**Background**

A parcel carrier serves hill villages and islands where a van needs hours for one small carton. It wants an unmanned electric parcel aircraft that takes off and lands vertically on a small pad and flies the distance on a wing. Pad staff load it; they are not pilots.

**Goals**

- Carry one carton of 180 × 300 × 105 mm, up to 5 kg.
- Fly 80 km at 25 m/s with full load and land with a fifth of the charge left.
- Weigh no more than 15 kg ready to fly, without the parcel.
- Let one person load the carton without putting a hand under the belly.
- Give that person one stop control that takes power from every motor and can be reached without passing a propeller.

**Constraints**

- The pad bay allows 3.6 m across the aircraft. For transport it comes apart with at most one hand tool, and no piece is longer than 2.2 m.
- In flight it bears 3.8 g, with a factor of 1.5 to failure.
- It must hover on the carrier's test supply: 44.4 V nominal, 3.8 kW.
- It works in rain, from -10 to 40 °C, and stands unaided on ground that slopes by 5°.
- Volume is 150 aircraft a year. The aim is a build cost under €12,000 with batteries, and under €40,000 for all tooling.
- The maker is a small light-engineering workshop. It has neither the people nor the rooms for laying up composites, and can't pay for steel moulds.

# The design

**What the flight asks for**

I size the loads for 22.2 kg at take-off, since I don't expect sheet-plastic skins to reach the mass target. That is 218 N to lift, and 5.7 g at failure.

A pure multicopter loses at once. 80 km at 25 m/s takes 53 minutes, and at 3.8 kW that is 3.4 kWh. Two packs of 22.2 V and 30 Ah hold 1.33 kWh and already weigh 6 kg. So a wing must carry the cruise.

Tilting the lift rotors forward would save a separate cruise drive. But a lift propeller of 8.5 inch pitch only keeps up with 25 m/s at about 6,950 rpm, where it hardly pulls, and the motor's top speed is 7,000. I keep four fixed lift rotors and add one pusher with a 12 inch pitch. Nothing tilts.

**Rotors around a wing**

Two booms at 524 mm from the middle carry the lift rotors at y 84 and 1,130 mm from the nose. Their centre, y 607, lies close to the balance point of the wing. Each propeller is 508 mm across, and the rear ones pass about 30 mm behind the trailing edge.

Each rotor hovers with 54 N. Ideal power on that disc is about 560 W; a 16 inch propeller would need a quarter more. I estimate 1.35 N m at 5,150 rpm, or 730 W at the shaft and 950 W from the battery. The motor gives 1.5 N m continuously and 2.5 N m at peak, for about 100 N. All four then lift 1.8 times the weight.

Torque alone yaws weakly, so each rotor leans outward by 3°. 54 N × sin 3° × 0.523 m adds 1.5 N m to the rotor's own 1.35.

The pusher needs an estimated 1.1 N m in cruise and has 2 N m rated. Both motor types run on two ball bearings with no gear.

**A wing that bends on tubes, not on its skin**

Laid-up sandwich skins would be lighter, but the workshop can't lay up, and bought-in mouldings with their tools work against the cost aim. I form the skins from polycarbonate sheet, 0.5 to 0.8 mm thick on the wing, and give them no share of the bending. Bought carbon tubes take it. Foam sheet 3 mm thick, faced with glass, stiffens the upper skins and the inner panels' lower ones against buckling.

The wing spans 3.2 m with about 1.0 m² of area. Half the weight acts some 0.70 m out, so the middle of the wing sees 76 N m at 1 g and 433 N m at failure load. The main joiner, 30 × 27 mm, takes 91% of that by stiffness: 395 N m over 912 mm³ is 433 MPa. The 20 × 17 mm spar stands alone from x 576, with 155 N m over 375 mm³, or 413 MPa. I order both as roll-wrapped tube that must bear 600 MPa in compression.

Polycarbonate grows with heat and carbon hardly does: 50 °C over 890 mm makes about 3 mm. So the ribs outboard of the boom are bonded to the skins but slide on the spar.

**Booms and feet**

The front rotor sits 506 mm ahead of the front fitting, on a boom tube of 25 × 22 mm. At 100 N that is 51 N m over 614 mm³, or 82 MPa. Milled aluminium fittings hold it under the two wing sleeves. Their caps are bonded to the tube and drawn up by four M5 screws, which can't crush it.

Legs under the fuselage would stand close together. Under the booms they stand 1,048 mm apart, and a fin under the tail is the third foot. Legs and fin are sintered PA12 around carbon tubes.

**Loading without reaching under**

The belly is about 120 mm off the ground, so a belly door would put hands just where the brief forbids them. From above, the wing's sleeves are in the way. The hold therefore opens in the right flank as a drawer: a plywood floor on two runners, with the hatch as its front. It tips and catches at 108 mm, and lifted level it comes out to be loaded in the open.

The end boards leave 301 mm for the 300 mm carton, and the opening passes 109 mm of height. The loader still has to reach in under the wing.

**Steering**

Two ailerons roll the aircraft, and the two surfaces of the V-tail share pitch and yaw. With a hinge coefficient of 0.2, an aileron at 25 m/s asks for about 0.15 N m. Its servo gives 1 N m through equal 22 mm arms. The surfaces have no mass balance, so flutter must be tested.

**How 150 a year are made**

- Skins, shells and canopy: polycarbonate, formed over simple moulds and routed. Each shape pulls off in one direction.
- Most frames and ribs, and the drawer's floor and end boards: birch plywood, laser cut. Tenons set the places of the parts around hold and packs.
- Fairings, tips, control surfaces and servo frames: sintered PA12, which needs no tool.
- Motor mounts and boom fittings: aluminium 6061, milled, since their bores must be true.
- Bought: motors, controllers, servos, tubes, latches, plugs and packs.

**Current, signals and the stop**

The packs are in series. All five drives at full throttle draw 245 A for seconds; the battery contacts carry 150 A, and 300 A at peak. Power and signals cross each wing root in one plug whose socket floats by 1 mm, so the joiners guide the wing and not the contacts. Each lift controller sits on an aluminium plate in the floor of its pod.

The stop switch is on top of the right wing tip, about 0.7 m outside the propeller discs. Its three wires cross the root in the wing's plug, which has ten signal pins: four for the throttles, three for the servo and three for the switch. It commands two sets of transistors, one behind the other in the common return of all five controllers. At each arming the board closes each set alone, and the return must stay dead. It must also see the switch's command go from ground to supply, which proves all three wires.

**Assembly and service**

The plywood core goes into the right shell with its wiring board, and the left shell closes it. The fuselage's sleeves and the root fairings are bonded with the joiners in them, on the wings' own jig. Each wing is built from the root outward, the right one's tip with the stop switch already in it, then its boom is bolted on.

In the field a wing slides off once its lock pin is pulled. A tail panel needs one M3 screw undone. The packs come out under the canopy, and board and autopilot through the hatch once the hold's liner is down.

**Check against the brief**

- Carton: met, with about 1 mm to spare in length and on each side, and 4 mm in height. The straps pass under its edges and over its top, and use up to 3.6 mm of that height where they overlap.
- 5 kg payload: the floor sees about 16 MPa at failure load, where birch plywood bears about 40. The drawer is to be load tested.
- 15 kg without parcel: missed. I estimate 17.2 kg. That is the price of formed skins, and all loads above allow for it. The parachute and the larger propellers, motors and booms come on top, and the loads must then be worked out again. Does the buyer accept that, or should I price bought-in sandwich mouldings against the cost limits?
- 80 km at 25 m/s: to be tested. Cruise takes about 0.9 kW for 3,200 s, or 0.8 kWh, and two minutes of hover 0.13 kWh. That leaves 30%, to be reckoned anew with the mass of the parachute and the larger lift drives.
- Hover on 3.8 kW at 44.4 V: missed. The estimate is 3.8 kW, with no margin. The lift drives alone use it all, and avionics and servos come on top, so the lift propellers must grow, and the booms with them. The motors must grow too, since torque rises with diameter and hover already takes 1.35 of their 1.5 N m; by how much has to be worked out.
- 3.6 m across: met, 3.2 m.
- 2.2 m pieces, one tool: met. The fuselage is 1.94 m with probe and pusher, and one hex key frees the tail.
- 3.8 g × 1.5: to be tested. Joiner and spar have 1.39 and 1.45 in hand if the tube holds its 600 MPa; splices and bonds need a proof load.
- 5° slope: met. It would tip onto its nose at about 16°, so it shouldn't be pushed from behind.
- Loading: met by layout. The latches' finger cups are in the flank, 250 mm off the ground and about 130 mm above the belly.
- Stop control: its reach is met by layout, but cutting the power isn't yet assured. The discs end 524 + 254 = 778 mm from the middle and the switch is at 1,468 mm, so the hand stays 690 mm outside them. In the nose, the arm would go in between the two front ones. A transistor that fails closed would leave the drives live, so a second set follows in series. Both sets are tested at each arming, and the switch's wires with them, since a broken one doesn't stop running rotors. One that breaks after arming remains a risk: the stop may then do nothing while the rotors run. So the switch's command and ground wires must be doubled, each proved at arming, and the wing's plug needs more signal pins for them.
- Rain, and -10 to 40 °C: to be tested. Legs and hold have drains, and the plywood must be varnished, which isn't in the model yet.
- Cost: not costed. Parts, labour and moulds have to be priced before release. Formed skins, printed fairings and bought tubes serve both limits.

One weakness remains: with only four lift rotors, the loss of one in hover can't be made good. It must get a parachute, whose mass and lowest useful height have to be worked out; below that height nobody may be near the pad.

The model that follows has neither the larger lift propellers, with their motors and booms, nor the parachute, nor the stop switch's doubled wires with their larger plug, nor the varnish yet. It isn't released until they are in it.

design.py (build123d, millimetres) builds the pieces and their assembly, and ends with product, the parts list, where each made piece names the folder of its shop programs. Its other words: bodies: what moves as one, the first standing still; joins: how the copies of a body hold; joints: a tree, each at 0 in the pose drawn; loops: pins that close a linkage; cables: drawn only; order: each copy with the way it comes from, and how far; show: about six seconds of the product at work; bends: pressed aside as the other moves; carries: the load of its use; yearly: how many are made in a year; spec: the ratings, loads, sizes and flows of such a product; drives: what moves each axis; tools: tool points with their payload; balances: it walks, flies, swims or balances. Part 1 of 5:

FILE: design.py
"""Lift-and-cruise VTOL parcel aircraft. x runs along the span toward the left wing, y aft from the nose, z up from the floor."""

import math
from bisect import bisect
from collections import namedtuple
from functools import cache

from build123d import *


ADD, CUT, KEEP = Mode.ADD, Mode.SUBTRACT, Mode.INTERSECT
SIDES = (1, -1)  # left, right
UP, DOWN, AFT, FORE, LEFT, RIGHT = (0, 0, 1), (0, 0, -1), (0, 1, 0), (0, -1, 0), (1, 0, 0), (-1, 0, 0)
OVER, HANGING, ALONG_X = Rot(180, 0, 0), Rot(0, 180, 0), Rot(0, 90, 0)
SEAM = 0.2  # a skin stands this far off its parting or its neighbour
GLUE = 0.1  # bond line
PARTING = 0.09  # half the bond line between two skins
SEAT, SLIDE = 0.3, 0.4  # play in a printed or laser-cut seat that is bonded, and in one that slides
PLY, THICK_PLY, LAMINATE = 3, 4, 2
PRINT_WALL, STOUT_WALL, BULKHEAD = 0.9, 1.3, 1.2  # stout are the fin, which is a skid, the ailerons and the servos' frames
NESTED = {side: Rot(0, 0, 45 + 3 * side) for side in SIDES}  # the ailerons are longer than the printer's room, and are drawn across it
CUTTER = 3  # the router's cutter leaves half of this in the corners of the skins
CLEAR = {3: 3.4, 4: 4.5, 5: 5.5}  # clearance holes of metric screws
TAPPING_PILOT, TAPPING_CLEAR = 1.7, 2.4  # for ST2.2

# Fuselage. Rows: y, half width, belly, spine, fullness of the section (2 is an ellipse)
FUSELAGE = tuple((*row, 2.3) for row in (
    (-4, 6, 204, 216), (-2, 16, 200, 223), (4, 29, 194, 235), (16, 46, 187, 251), (56, 75, 169, 284), (126, 98, 151, 319),
    (226, 114, 136, 352), (356, 120, 127, 373), (516, 121, 121, 384), (696, 117, 123, 385), (876, 107, 140, 383),
    (1076, 88, 182, 379), (1276, 65, 230, 372), (1446, 47, 264, 362), (1616, 33, 285, 351), (1770, 25, 293, 343)))
SHELL, LID = 0.9, 1  # walls of the shells, and of canopy and hatch
LINING = SHELL + GLUE  # what is bonded into the fuselage ends this far under its surface
NOSE_SEAM, NOSE_WALL_Y, TAIL_END = 72, 82, 1750
TAIL_SEAM = 1692  # the shells end within the mill's travel
PROBE_D, PROBE_Z, PROBE_TIP, PROBE_END = 6, 210, -90, 30
CANOPY_Z, CANOPY_END = 270, 442  # lower and rear edge of the canopy
HATCH_Y, HATCH_Z, HATCH_CORNER = (448, 788), (158, 282.5), 8.5  # cargo hatch in the right flank, under the wing
BILGE_Y, BILGE_D = 540, 4  # drains the hold
VENTS, VENT_SIZE = ((870, 182), (870, 194), (870, 206)), (60, 5)  # they air the avionics
ANTENNA_Y, ANTENNA_SIZE, ANTENNA_TOP = 765, (46, 54), 403
RANGEFINDER_Y, RANGEFINDER_Z, RANGEFINDER_SIZE, RANGEFINDER_EARS, RANGEFINDER_WELL = 820, 143, (21, 35), 14.5, 40
BEACON_Y, BEACON_D, BEACON_H, BEACON_STEM, BEACON_FOOT = 1090, 10, 6, 6, 18
HEAT_PLATE_Y, HEAT_PLATE_Z, HEAT_PLATE_TURN, HEAT_PLATE_SIZE = 950, 267, 5, (72, 108, 1.5)  # cools the cruise controller, in the right flank

# Inside the fuselage
BATTERY_FRAME_Y, FRONT_FRAME_Y, REAR_FRAME_Y, AFT_FRAME_Y, BOOM_FRAME_Y = 141, 443, 790, 1060, 1290  # front faces
RING = 16  # width of a ring frame
TENON_PLAY = 0.3
STRIP_WIDTH, STRIP_T = 24, 0.3  # glass strips lap the shells' seam from inside
STRIPS = {"Spine": (1, 447, 1460), "Front keel": (-1, 84, 795), "Rear keel": (-1, 846, 1460)}  # spine (1) or belly (-1), from, to
WEB_X, WEB_TOP, WEB_TENON_Z, TENON = 93, ((590, 339), (720, 335)), 305, 30
GASKET, GASKET_WIDTH, SQUEEZE = 2, 3, 0.7  # open-cell foam, 4 kPa as squeezed: 15 N on the canopy, 11 N on the hatch
CANOPY_FRAME_Z, SILL_WIDTH, SILL_TENON_X = 269, 22, 104
CANOPY_SILL_Z = CANOPY_FRAME_Z - GASKET + SQUEEZE - PLY
MAGNET_D, MAGNET_H, MAGNET_Y, CANOPY_PIN_Y, CANOPY_PIN_D, CANOPY_PIN_L = 12, 3, (170, 415), 290, 4, 10
TAPE_SEAT, HOOP_T, HOOP_WIDTH = LID + 0.7 * GASKET, 6, 8  # the canopy's ends lie on foam tape, squeezed by 30%
HOOP_Y = FRONT_FRAME_Y - HOOP_T
# The canopy's two pin latches: x, y of their faces, and the way they shoot
PIN_LATCHES, PIN_LATCH_Z, PIN_LATCH_SIZE = ((-48, 83.5, -1), (-86, 435.5, 1)), 278, (8, 30, 12)
LATCH_PIN_D, LATCH_PIN_OUT, LATCH_PIN_THROW, LATCH_LEVER, LATCH_LEVER_HOLE = 3, 6, 5.5, (20, 38), 9.5  # the lever: behind the face, length
LEVER_SEAL_D, LEVER_SEAL_T = 14, 0.5
# The hatch is the front of a drawer, which takes a carton of 180 x 300 x 105 between its end boards. The lip round the opening is the gauge of a parcel's height, 4 over the carton
PARCEL, BAY_MIDDLE, FLOOR_Z, FLOOR_Y, FLOOR_CLEAR = (180, 300, 105), 609.5, 170, (452, 784), 2  # the floor's top, its ends, and how far its inner edge lies under the left shell's surface
HATCH_MIDDLE, HATCH_GAP, HATCH_LIP, HATCH_FLANGE, HATCH_RIB = sum(HATCH_Y) / 2, 0.3, 3.3, 6, 6
HATCH_TAPE, HATCH_SEAT = 3, LID + 2.05  # the hatch lies on thicker tape, squeezed by 32%
HATCH_RIBS_Y, HATCH_RIBS_Z = (520, HATCH_MIDDLE, 716), (185, 275)
END_BOARD_SIZE, END_BOARD_TENON_X, END_BOARD_LAP, CARGO_STRAP_X, CARGO_STRAP_Y = (176, 40), 35, 8, 84, (BAY_MIDDLE - 75, BAY_MIDDLE + 75)
FLOOR_WINDOW, FLOOR_WINDOW_X, FLOOR_WINDOW_Y = (50, 40), 40, (BAY_MIDDLE - 40, BAY_MIDDLE + 40)  # they lighten the floor between bearer and straps
# The floor slides in a runner on each frame and over a bearer. Drawn out by 108, it tips, and a notch in each end catches a tooth; lifted level, it comes out
RUNNER_L, RUNNER_WALL, RUNNER_LIPS, RUNNER_PEG_X, PEG_D = 156, 2, (8, 3.5), 68, 4  # the lips reach so far under and over the floor
TOOTH_X, TOOTH_L, TOOTH_H, NOTCH_X, DRAWER_TRAVEL = 38, 5, 1.6, (60, 70), 225
# A flush slam latch at each end of the hatch; its bolt lies behind a keeper of the surround
LATCH_SIZE, LATCH_SCREWS, LATCH_BOLT, LATCH_BOLT_DEPTH, LATCH_OUT = (26, 54, 17), (5.5, 48.5), (12, 8), 7, 6
LATCH_CUP_Y, LATCH_CUP_WIDTH, LATCH_PAD = (11, 37), 22, 2
LATCH_X, LATCH_Y, LATCH_Z, KEEPER_GAP, KEEPER_WIDTH = -110, (HATCH_Y[0] + 10.5, HATCH_Y[1] - 10.5), 250, 1.5, 16
# A liner between the webs roofs the hold and shuts off board and wiring: two tongues lie in the front frame, and two thumb screws hold it to a cleat
LINER_Z, LINER_END, LINER_TONGUE_X, LINER_SCREW, CLEAT_Y = 280, 774, 40, (70, 768.5), 762
BATTERY_TRAY_Z, BATTERY_TENON_X, BATTERY_SIZE, BATTERY_Y = 170, 40, (70, 210, 100), 250  # between frame and stops the packs balance it at 30% of the chord
BATTERY_STOP_X, BATTERY_STOP_H = 36, 14
SIDE_LEADS, HIGH_LEADS = (88, 240), (73, 290)  # x, z beside the left pack and over the liner, for the airspeed sensor's leads
STRAP_Y, STRAP_WIDTH, STRAP_T = (200, 300), 20, 1.2
SOCKET_X, SOCKET_Z, SOCKET_BODY, SOCKET_SCREWS, PLUG_GRIP = 42, 306, (30, 16), 23, 0.04  # panel sockets with 8 mm contacts
REGULATOR_Z, REGULATOR_SIZE, REGULATOR_SCREWS = 332, (26, 56, 12), 20
BOND_NUT_D, BOND_NUT_L = 8, 4.5
# Board and tray hang from two ledges over the hold, before and behind the main sleeve, with their plugs toward the liner
LEDGE_Z, LEDGE_Y, LEDGE_WIDTH, LEDGE_TENONS, STANDOFF_X, STANDOFF = 327, (466, 710), 26, (490, 545, 695), 74, 10
DECK_Z = LEDGE_Z - STANDOFF
BOARD_Y, BOARD_SIZE, BOARD_T, BOARD_HOLES = 520, (158, 100), 1.6, (2 * STANDOFF_X, 90)
# Wire holes and plugs on the power board, as x, y from its middle, seen on its parts; a wire by its side and colour
PACK_PADS = {key: (x, -34) for key, x in (((-1, "red"), 54), ((-1, "black"), 24), ((1, "red"), -24), ((1, "black"), -54))}
WING_PADS = {(side, colour): (-side * x, 43) for side in SIDES for colour, x in (("red", 62), ("black", 47))}
CRUISE_PADS, WIRE_HOLE = {"red": (0, 43), "black": (15, 43)}, 4.4
SWITCH_PLUG, SUPPLY_PLUGS, REGULATOR_PLUG, PLUG_PITCH = (-27, 13.5), ((20, -14), (21, 12)), (-38, -42), 2.5
CONTROLLER_Y, CONTROLLER_SIZE, CONTROLLER_ROWS, TRAY_SIZE, TRAY_HOLES = 658, (40, 62, 18), 7, (158, 96), (2 * STANDOFF_X, 86)
# Four hollow silicone balls of 0.9 N/mm carry the autopilot's 90 g at 31 Hz upright and 19 Hz sideways, against the rotors' 86 Hz in hover; it has room to sway all round
DAMPERS, DAMPER_H, DAMPER_D, DAMPER_WALL, DAMPER_END, SWAY = (50, 76), 12, 15, 0.8, (10, 4), 4
MODULE_X, RADIO_SIZE, COMPUTER_SIZE, MODULE_SCREWS = 52, (32, 64, 14), (34, 70, 16), 22
CRUISE_SIZE, CRUISE_SCREWS, HEAT_SEAT_RIM, HEAT_SEAT_DEPTH, HEAT_SEAT_FLANGE = (44, 76, 22), 28, 6, 5.5, 8
AIRSPEED_Z, AIRSPEED_SCREWS = 236, 13

# Wing and tail. A panel: root and tip x, leading and trailing edge at each, thickness and camber by the chord, skin
Panel = namedtuple("Panel", "x0 x1 le0 te0 le1 te1 thick camber skin")
INNER = Panel(168, 490, 457, 851, 492, 846, 0.13, 0.04, 0.5)
OUTER = Panel(490, 1440, 492, 846, 535, 778, 0.13, 0.04, 0.6)
TAIL = Panel(70, 425, 1402, 1685, 1541, 1719, 0.10, 0, 0.9)
BELLY_SKIN = 0.8  # the outer panel's lower skin
# A sheet of glass-faced foam makes a sandwich of each upper wing skin. It lies between two shares of the chord; the ribs pass under it, and stand in its slits behind a third
CORE_T, CORE_FRONT, CORE_SLITS, CORE_BACK = 3, 0.05, 0.58, {INNER: 0.94, OUTER: 0.7}
# The inner panel carries the boom's torque, 48 N m at most, so its lower skin has a core in each bay too, cut away under the spar's end and where the looms cross the sleeves
SPAR_WINDOW, CROSSING_X, CROSSING_WINDOW = (40, 28), 250, (34, 56)
EDGE = 0.3  # half the room between the skins at the trailing edge
WING_Z, INCIDENCE, DIHEDRAL, TAIL_Z, TAIL_ANGLE = 286, 2, 2.5, 315, 31
INNER_AT = Pos(0, INNER.te0, WING_Z) * Rot(-INCIDENCE, 0, 0) * Pos(0, -INNER.te0, 0)
OUTER_AT = INNER_AT * Pos(OUTER.x0, 0, 0) * Rot(0, -DIHEDRAL, 0) * Pos(-OUTER.x0, 0, 0)
TAIL_AT = Pos(0, 0, TAIL_Z) * Rot(0, -TAIL_ANGLE, 0)
# Tips. Rows: x, rise, leading edge, trailing edge, cant, thickness, camber
WING_TIP = ((1497, 3, 541, 771, 8, 0.12, 0.035), (1545, 18, 573, 765, 24, 0.10, 0.025), (1582, 45, 643, 761, 38, 0.08, 0.012), (1601, 66, 738, 758, 45, 0.10, 0))
TAIL_TIP = ((448, 0, 1553, 1721, 0, 0.10, 0), (470, 0, 1573, 1723, 0, 0.095, 0), (493, 0, 1614, 1725, 0, 0.09, 0), (505, 0, 1660, 1726, 0, 0.085, 0), (511, 0, 1708, 1726, 0, 0.11, 0))
TIP_PLUG, TIP_WALL = 8, 2  # the plug, and the wall that closes a wing's tip
SWITCH_D, SWITCH_WELL, SWITCH_SEAT = 12, 16, Pos(1470, 617, 24)  # the stop switch is on top of the right wing tip, well outside the rotors; its seat is given in the left panel's coordinates
ROOT_FLARE = ((80, 13), (110, 5), (140, 0.8), (INNER.x0, 0))  # x, and how far the root fairing swells there
ROOT_SEAM = 800  # the root fairing ends within the printer's room
ROOT_FLOOR_Z = HATCH_Z[1] + 0.7  # it is flat underneath, over the hatch
TAIL_FLARE = ((10, 5), (32, 2), (52, 0.4), (TAIL.x0, 0))
LOCK_X, LOCK_Y, LOCK_SEAT, LOCK_D, LOCK_BORE, LOCK_GRIP, LOCK_DRAIN = 144, 562, 43, 6, 6.1, 30, 9
LOCK_HANDLE = ((555, 3, 1, 5, 3), (563, 6, 1, 7, 3), (578, 7.5, 1, 12, 3), (595, 8, 1, 16, 3), (620, 6, 1, 10, 3), (648, 2, 1, 3, 3))

# Inside the wing and tail
Tube = namedtuple("Tube", "y z sleeve joiner bore length")
MAIN, REAR = Tube(590, 310, 32, 30, 27, 1144), Tube(720, 304.5, 18, 16, 14, 1105)
WING_TUBE_GRADE = "roll-wrapped T700 epoxy prepreg, 70% lengthwise with hoop plies, 600 MPa in compression at least"  # of main joiner and spars
JOINER_PLAY, SPLICE_L, SPLICE_WALL, SPLICE_WEB = 0.15, 20, 2, 18
SPAR_Y, SPAR_Z, SPAR_D, SPAR_BORE, SPAR_START = 627, 11.5, 20, 17, 334
MID_RIB, BOOM_RIB, KINK_RIB_T, OUTER_RIBS = 340, 552, 6, (700, 1020, 1190)
TONGUE_Z, TONGUE_T, TONGUE_WIDTH = 24, 4, 16
PLUG_Y, PLUG_Z, PLUG_BODY, PLUG_SCREWS, PLUG_RECESS = 655, 15, (28, 12), 20, 9
ROOT_SOCKET_SCREWS, ROOT_SOCKET_FLOAT, PLUG_NUT_D = 23, 1, 5
TAIL_PIN_Y, TAIL_PIN_D, TAIL_ROD_Y, TAIL_ROD_D, TAIL_PLUG_Y, TAIL_PLUG_SIZE = 1470, 8, 1585, 12, 1500, (16, 8)
TAIL_RIBS, TAIL_SOCKET_X, TAIL_LOCK_X, TAIL_LOCK_SEAT = (168, 320), 10, 60, 4.9
# Rod and pin slide in sleeves that run through tail root and frame: diameter, bore. The rod can rock by 0.05 degrees; the lock screw draws the pin hard against its aluminium sleeve
TAIL_SLEEVES = {TAIL_PIN_Y: (11, TAIL_PIN_D + 0.2), TAIL_ROD_Y: (14, TAIL_ROD_D + 0.05)}
TAIL_SLEEVE_L, TAIL_LOCK_FLAT, TAIL_LOCK_HOLE = TAIL.x0 - TAIL_SOCKET_X, 10, 3.6
TAIL_PIN_FLAT, TAIL_PIN_PLAY = 1.5, 0.2  # behind the pin's axis: the flat clocks it in the ribs, and the flat's end stops it on the root rib
# A control surface: its panel, ends, hinge by the chord, lugs and ends of the rod along the hinge, the lug beside its horn, length of its link, degrees each way
Flap = namedtuple("Flap", "panel x0 x1 share lugs rod horn_lug link travel")
AILERON = Flap(OUTER, 880, 1330, 0.77, (30, 225, 420), (-1, 614), 1, 74, 20)
RUDDERVATOR = Flap(TAIL, 73, 422, 0.75, (32, 180, 325), (-1, 349), 0, 94, 25)
FLAP_GAP, SKIN_GAP, HINGE_WEB, HINGE_D, HINGE_PLAY, LUG_TENON = 2, 5, 13, 3, 0.5, 4
HINGE_BUSH, HINGE_BUSH_PLAY, HINGE_REAM = (4.5, 3), 0.04, 3.03  # a bush on each side of each reamed lug: 0.2 degrees of play at the horn
LUG_PLAY = (0.3, 1.2)  # a side: at the lug beside the horn, which locates the surface, and at the others
HINGE_POINT = 0.8  # the rods' ends are chamfered
ROD_STOP, ROD_STOP_SEAT, ROD_WINDOW = AILERON.rod[1] + 1.5, 3.4, (596, 610)  # along the hinge: a screw across the way of the aileron's rod, and a window to see and to grip the rod
HORN, HORN_T, ARM_T = 22, 4, 3  # horn and servo arm are equally long
SERVO_X, SERVO_Y, SERVO_T, SERVO_LIFT, SERVO_SPLINE = (-34, -4), (-9, 27), 15, 9.6, 5.9  # 25-tooth spline
SERVO_SCREWS = [(x, y) for x in (-28, -10) for y in (-12.5, 30.5)]
COVER_CENTRE, COVER_SIZE, COVER_T, COVER_SEAT = (-14.5, 9), (55, 60), 1, -9
COVER_SCREWS = [(x, y) for x in (-38, 9) for y in (-17, 35)]
SERVO_WALLS = (-42.5, 13.5)  # they tie the servo's frame to the upper skin
BALL_D, BALL_WIDTH, ROD_END_D, ROD_END_WIDTH, ROD_END_L, ROD_END_THREAD, ROD_END_NECK = 7.94, 6, 12, 4.5, 21, 10, 6.5  # rod end M3, ISO 12240-4

# Booms. Rows as for the fuselage; the arm's y counts from its motor toward the wing
BOOM_X, ROTOR_Y, ARM_L, LEG_END = 524, (84, 1130), 230, 565
ARM_Z, ARM_WALL = 276, 0.9  # the arm's shells part at its widest line
ARM = tuple((y, half, ARM_Z - high, ARM_Z + high, n) for y, half, high, n in (
    (-62, 4, 3.5, 2.2), (-58, 14, 10, 2.4), (-49, 27, 16, 2.8), (-35, 39, 19.5, 3.4), (-15, 46, 21, 3.8), (5, 47, 21, 3.8),
    (25, 43, 21, 3.8), (42, 35, 21, 3.4), (60, 28, 20.5, 3), (90, 24, 20, 2.5), (ARM_L, 24, 20, 2.5)))
BOOM = ((ROTOR_Y[0] + ARM_L, *ARM[-1][1:]), (400, *ARM[-1][1:]), (450, 25, 255, 297, 2.7), (490, 30, 252, 299, 3), (530, 29, 250, 299, 3.5), (580, 27, 250, 298, 3.5),
        (740, 27, 250, 297, 3.5), (800, 27, 253, 294, 3), (845, 27, 256, 292, 2.6), (ROTOR_Y[1] - ARM_L, *ARM[-1][1:]))
LEG = ((6, 506, 552, 12), (120, 469, 543, 17), (225, 435, 534, 21), (245, 426, 534, 23), (256, 414, 540, 26), (266, 396, 552, 30))  # z, leading edge, trailing edge, thickness
FIN = ((6, 1684, 1732, 11), (11, 1662, 1731, 12), (22, 1639, 1729, 13), (42, 1615, 1726, 14), (140, 1530, 1708, 18), (300, 1392, 1678, 24))
PAD_T = 6
DRAIN_Y, DRAIN_Z, DRAIN_D = 437, 272, 7
# Inside the booms
TUBE_Z, TUBE_D, TUBE_BORE, BOOM_RIB_T = 271.5, 25, 22, 2
FORMERS, BAND_WIDTH = {"pod": 52.1, "arm": ARM_L - 4}, 10
LOOM_X, LOOM_Z, LOOM_D = 18, 278, 7
SADDLE_RIB = 844
# Two plugs stand upright in each boom and find two floating sockets in the wing; the boom's four screws close them and keep them closed
BOOM_PLUG_Y, BOOM_PLUG_SIZE, BOOM_PLUG_FOOT, BOOM_PLUG_NOSE = (540, 760), (9, 16), 277.5, 7
BOOM_SEAT_Z, BOOM_SEAT_REACH, BOOM_SEAT_H, BOOM_SEAT_PEGS = 294.5, 9.6, 9, 12  # the seat's underside, and how far the socket stands off the boom rib
BOOM_SOCKET_SIZE, BOOM_SOCKET_Z, BOOM_SOCKET_SCREWS, BOOM_SOCKET_PLATE = (10, 17), (-5, 10), 16, (15, 39)
STRUT_D, STRUT_BORE, STRUT_ENDS, STRUT_SOCKET_Z, LEG_FLOOR_Z = 10, 7, ((521, 8), (472, 257)), 200, 125
LEG_HOLLOW_Z, WEEP_D, BAY_WEEP_Y, FOOT_WEEP_Y = (20, 240), 4, 460, 528  # rain that gets into a leg's fairing runs down its hollow and out over the foot
FIN_ROD_D, FIN_ROD_Z = 8, (130, 302)
FITTING_WIDTH, FITTING_T, FITTING_RING, FITTING_SCREW_X, CAP_SEAT = 44, 14, 2, 17.5, 261.5
CAP_GAP = 0.1  # the caps are bonded on the tube; their screws draw them face to face with the fittings, and cannot crush it
MOUNT_Z, MOUNT_T, MOUNT_R, MOUNT_SOCKET, MOUNT_HALF, MOUNT_PIN_D, MOUNT_PIN_L = 286, 4, 24, (28, 52), 14.5, 3, 28
MOUNT_DEPTH, MOUNT_RIM, MOUNT_WALL, MOUNT_FILLETS = 11, 2, 2, (4, 1.5)  # the plate's rim runs as two gussets into the wall that closes the socket; fillets at that wall and inside the rim
CANT = 3  # the lift rotors lean outward, so that their thrust helps their torque in yaw
POD_WELL, POD_FLOOR, POD_PLATE, POD_PLATE_Y, POD_SCREWS = 84, 257, (56, 60), -5, (48, 44)
POD_NOTCHES = (54, 36)  # the window is 10 wider than the controller on each side, where its leads pass
ESC_SIZE, ESC_SCREWS = (34, 50, 14), 18

# Drives. A motor: diameter, height of the bell, height of the propeller's seat, base diameter, bolt circle, teeth, poles
Motor = namedtuple("Motor", "d bell seat base bolts teeth poles")
LIFT, PUSHER = Motor(79, 25, 32, 52, 32, 24, 28), Motor(60, 58, 68, 46, 30, 12, 14)
MOTOR_BASE_T, SHAFT_D, BEARING_D, BEARING_T = 5, 8, 16, 5  # bearings 688
PROP_HUB, PROP_PILOT, PROP_BOLTS, PROP_PLATE_T = (26, 7), 4, 16, 2.5
PUSHER_HUB, PUSHER_STUD = (30, 12), 26
# Blades. Rows: radius, width ahead of and behind the blade's axis, thickness, pitch angle
LIFT_BLADE = ((8, 9, 9, 5.5, 0), (25, 11, 13, 6, 8), (45, 14, 26, 5.5, 18), (70, 17, 37, 4.5, 21), (110, 17, 33, 3.8, 17), (165, 14, 23, 2.8, 12.5), (222, 10, 13, 2, 9.5), (254, 6, 6, 1.3, 8))
PUSHER_BLADE = ((9, 10, 10, 8, 0), (30, 11, 12, 8, 25), (60, 15, 22, 6, 36), (95, 17, 28, 5, 27), (145, 15, 23, 3.5, 19), (185, 10, 14, 2.2, 15), (203, 4, 5, 1.2, 13))
# Rotors: name, side, front or rear, parked angle, hand (1 is anticlockwise from above)
ROTORS = (("front left", 1, 0, -9, -1), ("rear left", 1, 1, -3, 1), ("front right", -1, 0, 3, 1), ("rear right", -1, 1, 3, -1))
THRUST_Z, PUSHER_PARKED = 318, 85
FIREWALL_D, FIREWALL_T, FIREWALL_SPIGOT, FIREWALL_BORE, FIREWALL_L, FIREWALL_SCREW_Y = 52, 3, 45, 38, 16, 1741
FIREWALL_RING_D, FIREWALL_PLAY, FIREWALL_LEADS, LEAD_HOLE = 49, 0.05, 15.5, 6


# Building blocks

def block(xs, ys, zs, mode=ADD):
    """A box between two values on each axis."""
    with Locations(tuple(sum(pair) / 2 for pair in (xs, ys, zs))):
        Box(*(abs(b - a) for a, b in (xs, ys, zs)), mode=mode)


def rod(start, end, d, mode=ADD):
    """A cylinder from one point to another."""
    way = Vector(end) - Vector(start)
    add(Solid.make_cylinder(d / 2, way.length, Plane(start, z_dir=way)), mode=mode)


def span(middle, size):
    return middle - size / 2, middle + size / 2


def corners(width, length, y=0):
    return [(side * width / 2, y + way * length / 2) for side in SIDES for way in (-1, 1)]


def paired(x, *ys):
    return [(side * x, y) for side in SIDES for y in ys]


def circle_of(d, count, start=45):
    return [(d / 2 * math.cos(math.radians(start + 360 * k / count)), d / 2 * math.sin(math.radians(start + 360 * k / count))) for k in range(count)]


def point(place, *xyz):
    return (place * Pos(*xyz)).position


def way(place, *xyz):
    return point(place, *xyz) - place.position


def aim(origin, direction):
    """The place of a screw, tube or pin whose z axis points along a direction."""
    return Location(Plane(origin, z_dir=direction))


def mirrored(place, even="x"):
    """The place on the right side for a piece at this place on the left; the piece is symmetric along its own axis `even`."""
    x, z = way(place, 1, 0, 0), way(place, 0, 0, 1)
    flip = lambda v, sign=1: Vector(-v.X, v.Y, v.Z) * sign
    return Location(Plane(flip(place.position), x_dir=flip(x, -1 if even == "x" else 1), z_dir=flip(z, -1 if even == "z" else 1)))


def both(*places, even="x"):
    return [*places, *(mirrored(place, even) for place in places)]


def handed(part, side):
    """A left piece as it is, or its mirror image for the right side."""
    return part if side > 0 else part.mirror(Plane.YZ)


def nested(part, side):
    with BuildPart() as turned:
        add(NESTED[side] * handed(part, side))
    return turned.part


# Smooth bodies through rows

@cache
def faired(rows, count=1200):
    """Rows at fine, even steps on curves that pass through the given ones and never overshoot them."""
    steps = [math.hypot(b[0] - a[0], max(abs(v - u) for u, v in zip(a[1:4], b[1:4]))) for a, b in zip(rows, rows[1:])]
    rates = [[(v - u) / h for u, v in zip(a, b)] for a, b, h in zip(rows, rows[1:], steps)]
    slopes = [rates[0], *([2 * p * q / (p + q) if p * q > 0 else 0 for p, q in zip(a, b)] for a, b in zip(rates, rates[1:])), rates[-1]]
    fine = []
    for i in range(count):
        s, k = i * sum(steps) / (count - 1), 0
        while k < len(steps) - 1 and s > steps[k]:
            s, k = s - steps[k], k + 1
        t, h = s / steps[k], steps[k]
        fine.append(tuple((1 + 2 * t) * (1 - t) ** 2 * a + t * (1 - t) ** 2 * h * p + t * t * (3 - 2 * t) * b + t * t * (t - 1) * h * q
                          for a, b, p, q in zip(rows[k], rows[k + 1], slopes[k], slopes[k + 1])))
    return fine


def row_index(rows, at):
    return min(max(bisect(faired(rows), (at,)), 1), len(faired(rows)) - 1)


def row_at(rows, at):
    k = row_index(rows, at)
    a, b = faired(rows)[k - 1:k + 1]
    return tuple(u + (v - u) * (at - a[0]) / (b[0] - a[0]) for u, v in zip(a, b))


def stations(rows, start, end, count, crowd=1):
    """Places from start to end that lie evenly along the body's outline, or crowd toward the start."""
    i, j = row_index(rows, start), row_index(rows, end)
    return [start, *(faired(rows)[round(i + (j - i) * (k / (count - 1)) ** crowd)][0] for k in range(1, count - 1)), end]


def oval(rows, y, wall=0):
    """Half width, middle height, half height and fullness of a body at y, a wall's thickness under its surface."""
    here, next_to = row_at(rows, y), row_at(rows, y + 0.5)
    half, low, high = (here[i] + sign * wall * math.hypot(1, 2 * (next_to[i] - here[i])) for i, sign in ((1, -1), (2, 1), (3, -1)))
    return half, (low + high) / 2, (high - low) / 2, here[4]


def oval_point(half, middle, height, n, turn):
    r = (abs(math.cos(turn)) ** n + abs(math.sin(turn)) ** n) ** (-1 / n)
    return half * r * math.cos(turn), middle + height * r * math.sin(turn)


def oval_points(half, middle, height, n, count=28):
    return [oval_point(half, middle, height, n, math.pi + 2 * math.pi * k / count) for k in range(count)]


def closed_spline(points):
    return Wire([Edge.make_spline([Vector(p) for p in points], periodic=True, parameters=list(range(len(points) + 1)))])


@cache
def hull(rows, start, end, wall=0, count=8, crowd=1):
    """The body along y from start to end, or the room inside a wall."""
    return Solid.make_loft([closed_spline([(x, y, z) for x, z in oval_points(*oval(rows, y, wall))]) for y in stations(rows, start, end, count, crowd)])


def half_width(y, z, wall=LINING):
    half, middle, height, n = oval(FUSELAGE, y, wall)
    return half * max(1 - abs((z - middle) / height) ** n, 0) ** (1 / n)


# Aerofoils

def foil_point(le, te, thick, camber, t, off=0):
    """y, z on a section: t runs from 1 at the upper trailing edge over 0 at the nose to -1; off is measured outward."""
    def bare(t):
        u, chord = t * t, te - le
        half = 5 * thick * chord * (0.2969 * abs(t) - 0.126 * u - 0.3516 * u ** 2 + 0.2843 * u ** 3 - 0.1036 * u ** 4) + EDGE * u  # NACA four-digit
        return le + u * chord, camber * chord * u * (1 - u) * (1 - 0.55 * u) / 0.187 + math.copysign(half, t)
    (y, z), (y0, z0), (y1, z1) = bare(t), bare(t - 1e-4), bare(t + 1e-4)
    run = math.hypot(y1 - y0, z1 - z0)
    return y - off * (z1 - z0) / run, z + off * (y1 - y0) / run


def foil(section, place, off=0, share=1):
    """The outline of a section (leading edge, trailing edge, thickness, camber) up to a share of its chord; place turns y, z into a point."""
    points = [Vector(place(*foil_point(*section, math.sqrt(share) * k / 12, off))) for k in range(12, -13, -1)]
    curve = Edge.make_spline(points, parameters=list(range(25)))
    if off > 0 and share == 1:
        return Wire([curve, Edge.make_three_point_arc(points[-1], place(section[1] + off, 0), points[0])])
    return Wire([curve, Edge.make_line(points[-1], points[0])])


def hollow_share(section, off):
    """How far back a section still has 1.5 of room inside its wall."""
    return next(k / 100 for k in range(99, 20, -1) if foil_point(*section, math.sqrt(k / 100), off)[1] - foil_point(*section, -math.sqrt(k / 100), off)[1] > 1.5)


def section_of(panel, x):
    f = (x - panel.x0) / (panel.x1 - panel.x0)
    return panel.le0 + f * (panel.le1 - panel.le0), panel.te0 + f * (panel.te1 - panel.te0), panel.thick, panel.camber


def skin_z(panel, x, y, face, off=0):
    """Height of the upper (1) or lower (-1) skin's inside over the chord plane."""
    le, te, *shape = section_of(panel, x)
    return foil_point(le, te, *shape, face * math.sqrt(min(max((y - le) / (te - le), 0), 1)))[1] + face * off


def panel_body(panel, x0, x1, off=0, share=1):
    return Solid.make_loft([foil(section_of(panel, x), lambda y, z: (x, y, z), off, share) for x in (x0, x1)], ruled=True)


def half_body(panel, x0, x1, face, off, skirt, draft=0.0):
    """One face of a panel, carried on beyond the chord plane by a skirt."""
    wires = []
    for x in (x0, x1):
        points = [Vector(x, *foil_point(*section_of(panel, x), face * k / 16 + face * 1e-9, off)) for k in range(17)]
        back = points[-1] + Vector(0, 2 * off, 0)
        rim = [points[-1], *[back] * (off > 0), Vector(x, back.Y + skirt * draft, -face * skirt), Vector(x, points[0].Y - skirt * draft, -face * skirt), points[0]]
        wires.append(Wire([Edge.make_spline(points, parameters=list(range(17))), *(Edge.make_line(a, b) for a, b in zip(rim, rim[1:]))]))
    return Solid.make_loft(wires, ruled=True)


def upright(rows, low, high, wall=0, count=18):
    """A leg or fin between two heights, or the room inside its wall."""
    wires = []
    for z in stations(rows, low, high, count):
        _, le, te, thick = row_at(rows, z)
        back = wall * (math.hypot(1, row_at(rows, z + 1)[1] - le) - 1)
        section = (le + 0.5 + back, te - 0.5, (thick - 1) / (te - le), 0)
        wires.append(foil(section, lambda y, x: (x, y, z), 0.5 - wall, 0.92 if wall else 1))
    return Solid.make_loft(wires)


# Fuselage skin

def shell_body(wall=0):
    return hull(FUSELAGE, NOSE_SEAM - 16 - 5 * wall, TAIL_SEAM + 70 + 5 * wall, wall, 46, 1.4)


def canopy_body(wall=0):
    return hull(FUSELAGE, NOSE_SEAM - 16 - 5 * wall, CANOPY_END + 40 + 5 * wall, wall, 18, 1.3)


@cache
def hatch_body(wall=0):
    return hull(FUSELAGE, HATCH_Y[0] - 40 - 5 * wall, HATCH_Y[1] + 40 + 5 * wall, wall, 14)


def hatch_outline(grow):
    """Drawn as y, z"""
    with BuildSketch() as outline:
        with Locations((HATCH_MIDDLE, sum(HATCH_Z) / 2)):
            RectangleRounded(HATCH_Y[1] - HATCH_Y[0] + 2 * grow, HATCH_Z[1] - HATCH_Z[0] + 2 * grow, HATCH_CORNER + grow)
    return outline.sketch


def through_hatch(grow, mode=ADD):
    """The hatch's outline, carried through the right flank."""
    extrude(Plane.YZ * hatch_outline(grow), amount=-200, mode=mode)


def tail_crossing(y):
    """The height at which the tail's chord plane leaves the fuselage."""
    slope = math.tan(math.radians(TAIL_ANGLE))
    return next(z for z in (TAIL_Z + k / 10 for k in range(600)) if (z - TAIL_Z) / slope > half_width(y, z, SHELL / 2))


@cache
def shell_openings():
    """All that is routed out of both fuselage shells, drawn as y, z."""
    plug = point(INNER_AT, 0, PLUG_Y, PLUG_Z)
    with BuildSketch() as openings:
        with Locations((0, CANOPY_Z - SEAM)):
            RectangleRounded(CANOPY_END + SEAM, 150, 2, align=Align.MIN)
        for tube in (MAIN, REAR):
            with Locations((tube.y, tube.z)):
                Circle(tube.sleeve / 2 + 0.5)
        with Locations((plug.Y, plug.Z)):
            SlotOverall(44, 22)
        with Locations(*VENTS):
            SlotOverall(*VENT_SIZE)
        for y, d in ((TAIL_PLUG_Y, 11), *((y, sleeve + 3) for y, (sleeve, _) in TAIL_SLEEVES.items())):
            with Locations((y, tail_crossing(y))):
                Circle(d / 2)
    return openings.sketch


# Upright holes on the shells' seam: y, diameter, spine (1) or belly (-1)
SEAM_HOLES = ((ANTENNA_Y, 12, 1), (BEACON_Y, BEACON_STEM + 2 * GLUE, 1), (BILGE_Y, BILGE_D, -1), (RANGEFINDER_Y, RANGEFINDER_WELL, -1), (TAIL_ROD_Y, FIN_ROD_D + 3, -1))


@cache
def left_shell():
    with BuildPart() as shell:
        add(shell_body())
        block((PARTING, 200), (NOSE_SEAM + SEAM, TAIL_SEAM - SEAM), (0, 500), KEEP)
        add(shell_body(SHELL), mode=CUT)
        extrude(Plane.YZ * shell_openings(), amount=200, mode=CUT)
        for y, d, face in SEAM_HOLES:
            middle = oval(FUSELAGE, y)[1]
            rod((0, y, middle), (0, y, middle + face * 200), d, CUT)
    return shell.part


def heat_window():
    """The right shell's opening for the heat plate, drawn as y, z"""
    with BuildSketch() as window:
        with Locations((HEAT_PLATE_Y, HEAT_PLATE_Z)):
            RectangleRounded(HEAT_PLATE_SIZE[1] + 1, HEAT_PLATE_SIZE[0] + 1, 5)
    return window.sketch


def make_fuselage_shell(side):
    with BuildPart() as shell:
        add(handed(left_shell(), side))
        if side < 0:
            extrude(Plane.YZ * heat_window(), amount=-200, mode=CUT)
            through_hatch(SEAM, CUT)
    return shell.part


def pin_latch_at(x, y, shoots):
    """A latch is drawn with its pin toward -y and its lever toward -x."""
    return Pos(x, y, PIN_LATCH_Z) * Rot(90 + 90 * shoots, 0, 0)


LEVER_HOLES_Y = [y - shoots * (LATCH_LEVER[0] + LATCH_PIN_THROW / 2) for _, y, shoots in PIN_LATCHES]
LATCHES_AT = [Pos(LATCH_X, y, LATCH_Z) * Rot(0, -90, 0) * Rot(0, 0, turn) for y, turn in zip(LATCH_Y, (0, 180))]
END_BOARD_Y = span(BAY_MIDDLE, PARCEL[1] + 1 + PLY)


def make_canopy():
    with BuildPart() as canopy:
        add(canopy_body())
        add(canopy_body(LID), mode=CUT)
        block((-200, 200), (NOSE_SEAM + SEAM + 0.1, CANOPY_END - SEAM - 0.1), (CANOPY_Z + SEAM + 0.4, 500), KEEP)
        for y in LEVER_HOLES_Y:  # in the right flank
            rod((0, y, PIN_LATCH_Z), (-200, y, PIN_LATCH_Z), LATCH_LEVER_HOLE, CUT)
    return canopy.part


def make_lever_seal(k):
    """Closes the canopy round a latch's lever"""
    y = LEVER_HOLES_Y[k]
    with BuildPart() as seal:
        rod((0, y, PIN_LATCH_Z), (-200, y, PIN_LATCH_Z), LEVER_SEAL_D)
        add(hull(FUSELAGE, *span(y, 2 * LEVER_SEAL_D), -GLUE - LEVER_SEAL_T, 4), mode=KEEP)
        add(hull(FUSELAGE, *span(y, 2 * LEVER_SEAL_D), -GLUE, 4), mode=CUT)
        with Locations(pin_latch_at(*PIN_LATCHES[k])):  # the lever moves in a knife cut, which isn't drawn
            rod((0, LATCH_LEVER[0], 0), (-LATCH_LEVER[1], LATCH_LEVER[0], 0), LATCH_PIN_D - 0.2, CUT)
    return seal.part


def make_cargo_hatch():
    """The drawer's front, with a ledge for the floor, a gusset for each end board and a well for each latch"""
    (width, length, _), (low, high), lap = LATCH_SIZE, HATCH_RIBS_Z, END_BOARD_LAP - END_BOARD_SIZE[0] / 2
    with BuildPart() as hatch:
        through_hatch(-HATCH_GAP)
        with BuildPart(mode=CUT):
            add(hatch_body(LID))
            with BuildPart(mode=CUT):
                for z in (FLOOR_Z - PLY - GLUE - BULKHEAD / 2, low, high):
                    block((-200, 0), (FLOOR_Y[0] + 12, FLOOR_Y[1] - 12), span(z, BULKHEAD))
                for y in HATCH_RIBS_Y:
                    block((-200, 0), span(y, BULKHEAD), HATCH_RIBS_Z)
                add(hatch_body(HATCH_RIB), mode=CUT)
            for y, end in zip(END_BOARD_Y, (-1, 1)):
                with BuildSketch(Plane.XZ.offset(-y - end * (PLY / 2 + GLUE + BULKHEAD / 2))):
                    top = FLOOR_Z + END_BOARD_SIZE[1]
                    Polygon((lap, FLOOR_Z + GLUE), (lap, top), (lap - 50, top + 30), (lap - 50, FLOOR_Z + GLUE), align=None)
                extrude(amount=BULKHEAD / 2, both=True, mode=CUT)
            for at in LATCHES_AT:
                with Locations(at):
                    block(span(0, width), (-0.5, length + 0.5), (0, 20), CUT)
        add(hatch_body(), mode=KEEP)
        for at in LATCHES_AT:
            with Locations(at):
                block(span(0, width - 2 * BULKHEAD), (BULKHEAD - 0.5, length + 0.5 - BULKHEAD), (LATCH_PAD, 20), CUT)
                block(span(0, LATCH_CUP_WIDTH - 3), (LATCH_CUP_Y[0] + 2, LATCH_CUP_Y[1] - 2 + LATCH_OUT), (-1, 20), CUT)
                for y in LATCH_SCREWS:
                    rod((0, y, -1), (0, y, 20), CLEAR[3], CUT)
    return hatch.part


def make_hatch_surround():
    """Edges the opening from inside, between the frames. Its lip carries the tape, and a keeper at each end takes a latch's bolt"""
    with BuildPart() as surround:
        through_hatch(HATCH_FLANGE)
        block((-200, 0), (FRONT_FRAME_Y + PLY + GLUE, REAR_FRAME_Y - GLUE), (0, 400), KEEP)
        add(hatch_body(LINING), mode=KEEP)
        with BuildPart(mode=CUT):
            through_hatch(SEAM)
            add(hatch_body(HATCH_SEAT), mode=CUT)
        add(hatch_body(HATCH_SEAT + BULKHEAD), mode=CUT)
        through_hatch(-HATCH_LIP, CUT)
        with BuildPart():
            with Locations(*LATCHES_AT):
                block(span(0, KEEPER_WIDTH), (FRONT_FRAME_Y + PLY + GLUE - LATCH_Y[0], -KEEPER_GAP), (-LATCH_BOLT_DEPTH, 20))
            add(hatch_body(HATCH_SEAT + BULKHEAD / 2), mode=KEEP)
    return surround.part


def make_hatch_gasket():
    with BuildPart() as tape:
        through_hatch(GASKET_WIDTH - HATCH_LIP + GLUE)
        through_hatch(GLUE - HATCH_LIP, CUT)
        add(hatch_body(HATCH_SEAT - HATCH_TAPE), mode=KEEP)
        add(hatch_body(HATCH_SEAT), mode=CUT)
    return tape.part


def make_nose_cone():
    with BuildPart() as nose:
        add(hull(FUSELAGE, FUSELAGE[0][0], NOSE_SEAM, 0, 18))
        for wall, zs in ((LINING, (0, CANOPY_Z)), (TAPE_SEAT, (CANOPY_Z, 400))):  # spigot and rear wall, under the shells and the canopy
            with BuildPart():
                add(hull(FUSELAGE, NOSE_SEAM - 1, NOSE_WALL_Y, wall, 3))
                block((-100, 100), (NOSE_SEAM - 2, NOSE_WALL_Y + 1), zs, KEEP)
        add(hull(FUSELAGE, NOSE_SEAM - 3, NOSE_WALL_Y - BULKHEAD, TAPE_SEAT + BULKHEAD, 3), mode=CUT)
        add(hull(FUSELAGE, 1, NOSE_SEAM - 2, PRINT_WALL + 0.1, 16), mode=CUT)
        x = PIN_LATCHES[0][0]  # eye for the canopy's front latch
        rod((x, NOSE_WALL_Y - 5, PIN_LATCH_Z), (x, NOSE_WALL_Y, PIN_LATCH_Z), LATCH_PIN_D + 4)
        rod((x, NOSE_WALL_Y - 6, PIN_LATCH_Z), (x, NOSE_WALL_Y, PIN_LATCH_Z), LATCH_PIN_D + SLIDE, CUT)
        rod((0, -1, PROBE_Z), (0, PROBE_END - 6, PROBE_Z), PROBE_D + 4)
        rod((0, -10, PROBE_Z), (0, PROBE_END, PROBE_Z), PROBE_D + SEAT, CUT)
        rod((0, NOSE_SEAM, 198), (0, NOSE_WALL_Y, 198), 44, CUT)
        for side in SIDES:  # bosses for the airspeed sensor
            x = side * AIRSPEED_SCREWS
            rod((x, NOSE_WALL_Y - 7, AIRSPEED_Z), (x, NOSE_WALL_Y, AIRSPEED_Z), 6)
            rod((x, NOSE_WALL_Y - 8, AIRSPEED_Z), (x, NOSE_WALL_Y, AIRSPEED_Z), TAPPING_PILOT, CUT)
    return nose.part


def lining(ys, walls, across):
    """A thin strip between two depths under the fuselage's surface; across(y, wall) gives the points of its section."""
    wires = []
    for y in ys:
        outer, inner = ([Vector(x, y, z) for x, z in across(y, wall)] for wall in walls)
        wires.append(Wire([Edge.make_spline(outer), Edge.make_line(outer[-1], inner[-1]), Edge.make_spline(inner[::-1]), Edge.make_line(inner[0], outer[0])]))
    with BuildPart() as strip:
        add(Solid.make_loft(wires))
    return strip.part


def make_canopy_tape(y, low):
    def arch(y, wall):
        half, middle, height, n = oval(FUSELAGE, y, wall)
        start = math.atan2((low - middle) / height, half_width(y, low, wall) / half)
        return [oval_point(half, middle, height, n, start + (math.pi - 2 * start) * k / 20) for k in range(21)]

    return lining(span(y, GASKET_WIDTH), (TAPE_SEAT - GASKET, TAPE_SEAT), arch)

def make_vent_screen(side):
    (y, low), (_, high) = VENTS[0], VENTS[-1]
    zs = [low - 8 + (high - low + 16) * k / 6 for k in range(7)]
    return handed(lining([y + k * (VENT_SIZE[0] / 2 + 6) for k in (-1, 0, 1)], (LINING, LINING + 0.4), lambda y, wall: [(half_width(y, z, wall), z) for z in zs]), side)


def strip_edge(y, face, wall):
    """The height at which a seam's strip has its edges, on the spine (1) or the belly (-1)."""
    half, middle, height, n = oval(FUSELAGE, y, wall)
    return middle + face * height * (1 - (STRIP_WIDTH / 2 / half) ** n) ** (1 / n)


def make_seam_strip(face, start, end):
    def arch(y, wall):
        half, middle, height, n = oval(FUSELAGE, y, wall)
        return [(x, middle + face * height * (1 - abs(x / half) ** n) ** (1 / n)) for x in (STRIP_WIDTH * k / 6 for k in range(-3, 4))]

    with BuildPart() as strip:
        add(lining(stations(FUSELAGE, start, end, 16), (LINING, LINING + STRIP_T), arch))
        for y, d, side in SEAM_HOLES:
            if side == face and start < y < end:
                rod((0, y, 100), (0, y, 400), d, CUT)
    return strip.part


BEACON_AT = Pos(0, BEACON_Y, row_at(FUSELAGE, BEACON_Y)[3])


def make_beacon():
    with BuildPart() as lamp:
        rod((0, 0, 0), (0, 0, BEACON_H), BEACON_D)
        fillet(lamp.edges().group_by(Axis.Z)[-1], BEACON_D / 2 - 1)
        rod((0, 0, -2), (0, 0, 1), BEACON_FOOT)  # its soft foot beds on the spine
        add(BEACON_AT.inverse() * hull(FUSELAGE, *span(BEACON_Y, 2 * BEACON_FOOT), -1.3 * GLUE, 4), mode=CUT)
        rod((0, 0, -8), (0, 0, 1), BEACON_STEM)
    return lamp.part


def make_antenna_housing():
    width, length = ANTENNA_SIZE
    with BuildPart() as housing:
        with BuildSketch(Plane.XY.offset(ANTENNA_TOP - 30)):
            with Locations((0, ANTENNA_Y)):
                RectangleRounded(width, length, 8)
        extrude(amount=30)
        chamfer(housing.edges().group_by(Axis.Z)[-1], 5)
        with BuildSketch(Plane.XY.offset(ANTENNA_TOP - 30)):
            with Locations((0, ANTENNA_Y)):
                RectangleRounded(width - 10, length - 10, 3)
        extrude(amount=27, mode=CUT)
        add(hull(FUSELAGE, ANTENNA_Y - 40, ANTENNA_Y + 40, -1.5 * GLUE, 4), mode=CUT)
        block(span(0, 5), span(ANTENNA_Y, length), (0, row_at(FUSELAGE, ANTENNA_Y)[3] + 1), CUT)  # clears the bead of the shells' seam
    return housing.part


def make_rangefinder_seat():
    window = RANGEFINDER_SIZE[0] - 1 + SLIDE
    with BuildPart() as seat:
        rod((0, RANGEFINDER_Y, 120), (0, RANGEFINDER_Y, RANGEFINDER_Z + 5), RANGEFINDER_WELL + 8)
        add(hull(FUSELAGE, RANGEFINDER_Y - 40, RANGEFINDER_Y + 40, LINING, 4), mode=KEEP)
        rod((0, RANGEFINDER_Y, 120), (0, RANGEFINDER_Y, RANGEFINDER_Z), RANGEFINDER_WELL, CUT)
        block(span(0, window), span(RANGEFINDER_Y, window), (120, 160), CUT)
        for y in span(RANGEFINDER_Y, 2 * RANGEFINDER_EARS):
            rod((0, y, 120), (0, y, 160), TAPPING_PILOT, CUT)
    return seat.part


def heat_plate_at():
    """The plate's inner face, with z outward and y aft."""
    return Pos(1.5 - half_width(HEAT_PLATE_Y, HEAT_PLATE_Z, 0), HEAT_PLATE_Y, HEAT_PLATE_Z) * Rot(0, 0, -HEAT_PLATE_TURN) * Rot(0, -90, 0)


HEAT_PLATE_SCREWS = paired((HEAT_PLATE_SIZE[0] - HEAT_SEAT_RIM) / 2, -HEAT_PLATE_SIZE[1] / 2 + 10, 0, HEAT_PLATE_SIZE[1] / 2 - 10)


def make_heat_seat():
    """Lies in the right shell's window and takes the heat plate's screws"""
    width, length, _ = HEAT_PLATE_SIZE
    ys, zs = ([middle + (size / 2 + HEAT_SEAT_FLANGE) * k / 3 for k in range(-3, 4)] for middle, size in ((HEAT_PLATE_Y, length), (HEAT_PLATE_Z, width)))
    flange = lining(ys, (LINING, LINING + BULKHEAD), lambda y, wall: [(-half_width(y, z, wall), z) for z in zs])
    with BuildPart() as seat:
        add(heat_plate_at().inverse() * flange)
        with BuildSketch():
            RectangleRounded(width + 0.4, length + 0.4, 5)
        extrude(amount=12, both=True, mode=CUT)
        with BuildSketch():  # the frame reaches through the window, so that the plate lies on it all round
            RectangleRounded(width + 0.4, length + 0.4, 5)
            RectangleRounded(width - 2 * HEAT_SEAT_RIM, length - 2 * HEAT_SEAT_RIM, 3, mode=CUT)
            holes(HEAT_PLATE_SCREWS, TAPPING_PILOT)
        extrude(amount=-HEAT_SEAT_DEPTH)
    return seat.part


# Frames and decks, each drawn flat from z = 0

def frame_at(y, thickness=PLY):
    """A frame is drawn as x, z and has its front face at y."""
    return Pos(0, y + thickness, 0) * Rot(90, 0, 0)


def frame_outline(y, wall=LINING, rows=FUSELAGE):
    faces = [oval(rows, at, wall) for at in (y, y + PLY)]
    low, high = max(f[1] - f[2] for f in faces), min(f[1] + f[2] for f in faces)
    return Face(closed_spline(oval_points(min(f[0] for f in faces), (low + high) / 2, (high - low) / 2, faces[0][3])))


def deck_half(y, z, thickness=PLY, wall=LINING):
    return min(half_width(y, z, wall), half_width(y, z + thickness, wall))


def deck_outline(y0, y1, z, thickness=PLY, inset=0, wall=LINING):
    """A level plate between the fuselage's walls."""
    ys = [y0 + (y1 - y0) * (k / 12) ** 1.5 for k in range(13)]
    left = [Vector(deck_half(y, z, thickness, wall) - inset * math.hypot(1, deck_half(y + 1, z, thickness) - deck_half(y, z, thickness)), y) for y in ys]
    right = [Vector(-p.X, p.Y) for p in reversed(left)]
    return Face(Wire([Edge.make_spline(left), Edge.make_line(left[-1], right[0]), Edge.make_spline(right), Edge.make_line(right[-1], left[0])]))


def mortises(places, width, height):
    with Locations(*places):
        Rectangle(width + TENON_PLAY, height + TENON_PLAY, mode=CUT)


def windows(places, width, height, corner=8, mode=CUT):
    with Locations(*places):
        RectangleRounded(width, height, corner, mode=mode)


def holes(places, d):
    with Locations(*places):
        Circle(d / 2, mode=CUT)


def clear_of_strips(y):
    """Flattens a frame where a seam's strip passes it."""
    for face, start, end in STRIPS.values():
        if start < y < end:
            with Locations((0, face * (min(face * strip_edge(at, face, LINING + STRIP_T + GLUE) for at in (y, y + PLY)) + 10))):
                Rectangle(100, 20, mode=CUT)


RUNNER_PEGS = paired(RUNNER_PEG_X, FLOOR_Z - PLY / 2)


def make_battery_frame():
    with BuildPart() as frame:
        with BuildSketch():
            add(frame_outline(BATTERY_FRAME_Y))
            split(bisect_by=Plane.XZ.offset(GLUE / 2 - CANOPY_SILL_Z))
            mortises(paired(BATTERY_TENON_X, BATTERY_TRAY_Z + THICK_PLY / 2), TENON, THICK_PLY)
            clear_of_strips(BATTERY_FRAME_Y)
            windows(paired(39, 222), 62, 52)
            holes([SIDE_LEADS], 7)
        extrude(amount=PLY)
    return frame.part


def socket_nuts():
    return [(x + way * SOCKET_SCREWS, z) for x, z in paired(SOCKET_X, SOCKET_Z) for way in SIDES]


def make_canopy_hoop():
    with BuildPart() as hoop:
        with BuildSketch():
            add(frame_outline(HOOP_Y, TAPE_SEAT))
            with BuildSketch(mode=CUT):
                add(frame_outline(HOOP_Y, TAPE_SEAT + HOOP_WIDTH))
                with Locations((PIN_LATCHES[1][0] - 14, PIN_LATCH_Z - 4)):  # eye for the canopy's rear latch
                    RectangleRounded(42, 22, 6, mode=CUT)
            holes([(PIN_LATCHES[1][0], PIN_LATCH_Z)], LATCH_PIN_D + SLIDE)
            split(bisect_by=Plane.XZ.offset(-CANOPY_SILL_Z - PLY), keep=Keep.BOTTOM)
        extrude(amount=HOOP_T)
    return hoop.part


def make_front_frame():
    with BuildPart() as frame:
        with BuildSketch():
            add(frame_outline(FRONT_FRAME_Y))
            mortises(paired(BATTERY_TENON_X, BATTERY_TRAY_Z + THICK_PLY / 2), TENON, THICK_PLY)
            mortises(paired(WEB_X + PLY / 2, WEB_TENON_Z), PLY, TENON)
            mortises(paired(SILL_TENON_X, CANOPY_SILL_Z + PLY / 2), TENON / 2, PLY)
            mortises(paired(LINER_TONGUE_X, LINER_Z + CORE_T / 2), TENON, CORE_T)
            clear_of_strips(FRONT_FRAME_Y)
            windows(paired(37, 229), 62, 82)
            windows([(0, 357)], 56, 18)
            windows(paired(SOCKET_X, SOCKET_Z), SOCKET_BODY[0] + 0.4, SOCKET_BODY[1] + 0.4, 1)
            holes(socket_nuts(), BOND_NUT_D + SEAT)
            holes(paired(REGULATOR_SCREWS, REGULATOR_Z), CLEAR[3])
            holes([HIGH_LEADS], 7)
            holes(RUNNER_PEGS, PEG_D + SEAT)
        extrude(amount=PLY)
    return frame.part


def make_rear_frame():
    with BuildPart() as frame:
        with BuildSketch():
            add(frame_outline(REAR_FRAME_Y))
            mortises(paired(WEB_X + PLY / 2, WEB_TENON_Z), PLY, TENON)
            clear_of_strips(REAR_FRAME_Y)
            windows([(0, 314)], 144, 78, 30)
            windows([(0, 228)], 150, 60, 16)
            holes(RUNNER_PEGS, PEG_D + SEAT)
        extrude(amount=PLY)
    return frame.part


def make_ring_frame(y):
    with BuildPart() as frame:
        with BuildSketch():
            add(frame_outline(y))
            add(frame_outline(y, RING), mode=CUT)
            clear_of_strips(y)
        extrude(amount=PLY)
    return frame.part


CLEAT_MIDDLE = (CLEAT_Y + REAR_FRAME_Y) / 2


def make_side_web():
    """Drawn as y, z; a beam over the hold that carries the wing's sleeves into the front and rear frames."""
    plug = point(INNER_AT, 0, PLUG_Y, PLUG_Z)
    y0, y1 = FRONT_FRAME_Y + PLY, REAR_FRAME_Y
    with BuildPart() as web:
        with BuildSketch():
            Polygon((y0, LINER_Z), (y1, LINER_Z), (y1, WEB_TOP[1][1] - 5), *WEB_TOP[::-1], (y0, WEB_TOP[0][1] - 2), align=None)
            with Locations(((y0 + y1) / 2, WEB_TENON_Z)):
                Rectangle(y1 - y0 + 2 * PLY, TENON)
            for tube in (MAIN, REAR):
                holes([(tube.y, tube.z)], tube.sleeve + SEAT)
            windows([(plug.Y, plug.Z - 4)], 40, 20, 9)
            mortises([*((y, LEDGE_Z + PLY / 2) for y in LEDGE_TENONS), (CLEAT_MIDDLE, LINER_Z + CORE_T + PLY / 2)], TENON / 2, PLY)
        extrude(amount=PLY)
    return web.part


BOARD_POSTS, TRAY_POSTS = corners(*BOARD_HOLES, BOARD_Y), corners(*TRAY_HOLES, CONTROLLER_Y)


def make_ledge():
    with BuildPart() as ledge:
        with BuildSketch():
            with Locations((WEB_X - LEDGE_WIDTH / 2, sum(LEDGE_Y) / 2)):
                Rectangle(LEDGE_WIDTH, LEDGE_Y[1] - LEDGE_Y[0])
            with Locations(*[(WEB_X, y) for y in LEDGE_TENONS]):
                Rectangle(2 * PLY, TENON / 2)
            windows([(WEB_X - LEDGE_WIDTH, y) for y in (BOARD_Y, CONTROLLER_Y)], 30, 64)
            holes([(x, y) for x, y in BOARD_POSTS + TRAY_POSTS if x > 0], CLEAR[3])
        extrude(amount=PLY / 2, both=True)
    return ledge.part


def make_liner_cleat():
    with BuildPart() as cleat:
        with BuildSketch():
            with Locations((0, CLEAT_MIDDLE)):
                Rectangle(2 * WEB_X, REAR_FRAME_Y - CLEAT_Y)
                Rectangle(2 * (WEB_X + PLY), TENON / 2)
            holes(paired(*LINER_SCREW), PLUG_NUT_D + SEAT)
        extrude(amount=PLY)
    return cleat.part


def make_hold_liner():
    """Of the same sheet as the wing's cores."""
    start = FRONT_FRAME_Y + PLY
    with BuildPart() as liner:
        with BuildSketch():
            with Locations((0, (start + LINER_END) / 2)):
                Rectangle(2 * (WEB_X - SLIDE), LINER_END - start)
            with Locations(*paired(LINER_TONGUE_X, start)):
                RectangleRounded(TENON - SLIDE, 2 * PLY, 1.5)
            holes(paired(*LINER_SCREW), CLEAR[3])
        extrude(amount=CORE_T)
    return liner.part


def make_floor_bearer():
    """Stands in the belly under the floor's middle; a ramp at its right end leads the floor in."""
    y, top = HATCH_MIDDLE - PLY / 2, FLOOR_Z - PLY - GLUE
    foot = HATCH_Z[0] - HATCH_FLANGE - 3
    edge = -half_width(y, foot)
    with BuildPart() as bearer:
        with BuildSketch():
            add(frame_outline(y))
            Polygon((-130, 100), (130, 100), (130, top), (edge + 30, top), (edge, foot), (-130, foot), align=None, mode=KEEP)
            clear_of_strips(y)
            windows([(0, 146)], 96, 22, 10)
        extrude(amount=PLY)
    return bearer.part


def make_runner():
    """Lies with y = 0 on its frame; the floor's underside is z = 0."""
    half, edge, (under, over) = RUNNER_L / 2, FLOOR_Y[0] - FRONT_FRAME_Y - PLY, RUNNER_LIPS
    tooth, roof, ramp = PLY + SEAT, PLY + SEAT + TOOTH_H, 4
    with BuildPart() as runner:
        block(span(0, RUNNER_L), (0, edge + under), (-RUNNER_WALL, 0))
        block(span(0, RUNNER_L), (0, edge + over), (0, roof + RUNNER_WALL))
        with BuildSketch(Plane.XZ.offset(SLIDE - edge)):
            Polygon((0, 0), (half - ramp, 0), (half, -1.2), (half, roof), (TOOTH_X + TOOTH_L + ramp, roof), (TOOTH_X + TOOTH_L, tooth), (TOOTH_X, tooth), (TOOTH_X, roof), (0, roof), align=None)
            mirror(about=Plane.YZ)
        extrude(amount=-2 * under, mode=CUT)
        for x, _ in RUNNER_PEGS:
            rod((x, 0.5 - PLY, PLY / 2), (x, 0, PLY / 2), PEG_D)
    return runner.part


def make_cargo_floor():
    """Its right edge is bonded to the hatch, and its left one goes first into the runners."""
    z = FLOOR_Z - PLY
    with BuildPart() as floor:
        with BuildSketch() as outline:
            add(deck_outline(*FLOOR_Y, z, wall=LID + GLUE))
            split(bisect_by=Plane.YZ, keep=Keep.BOTTOM)
            add(deck_outline(*FLOOR_Y, z, wall=FLOOR_CLEAR))
            fillet(outline.vertices().filter_by(lambda v: v.X > NOTCH_X[1]), 3)
            with Locations(*[(sum(NOTCH_X) / 2, y) for y in FLOOR_Y]):
                Rectangle(NOTCH_X[1] - NOTCH_X[0], 2 * (RUNNER_LIPS[1] + SLIDE), mode=CUT)
            mortises(paired(END_BOARD_TENON_X, *END_BOARD_Y), TENON, PLY)
            windows(paired(CARGO_STRAP_X + 1.5, *CARGO_STRAP_Y), 3, STRAP_WIDTH + 2, 1)
            windows(paired(FLOOR_WINDOW_X, *FLOOR_WINDOW_Y), *FLOOR_WINDOW)
        extrude(amount=PLY)
    return floor.part
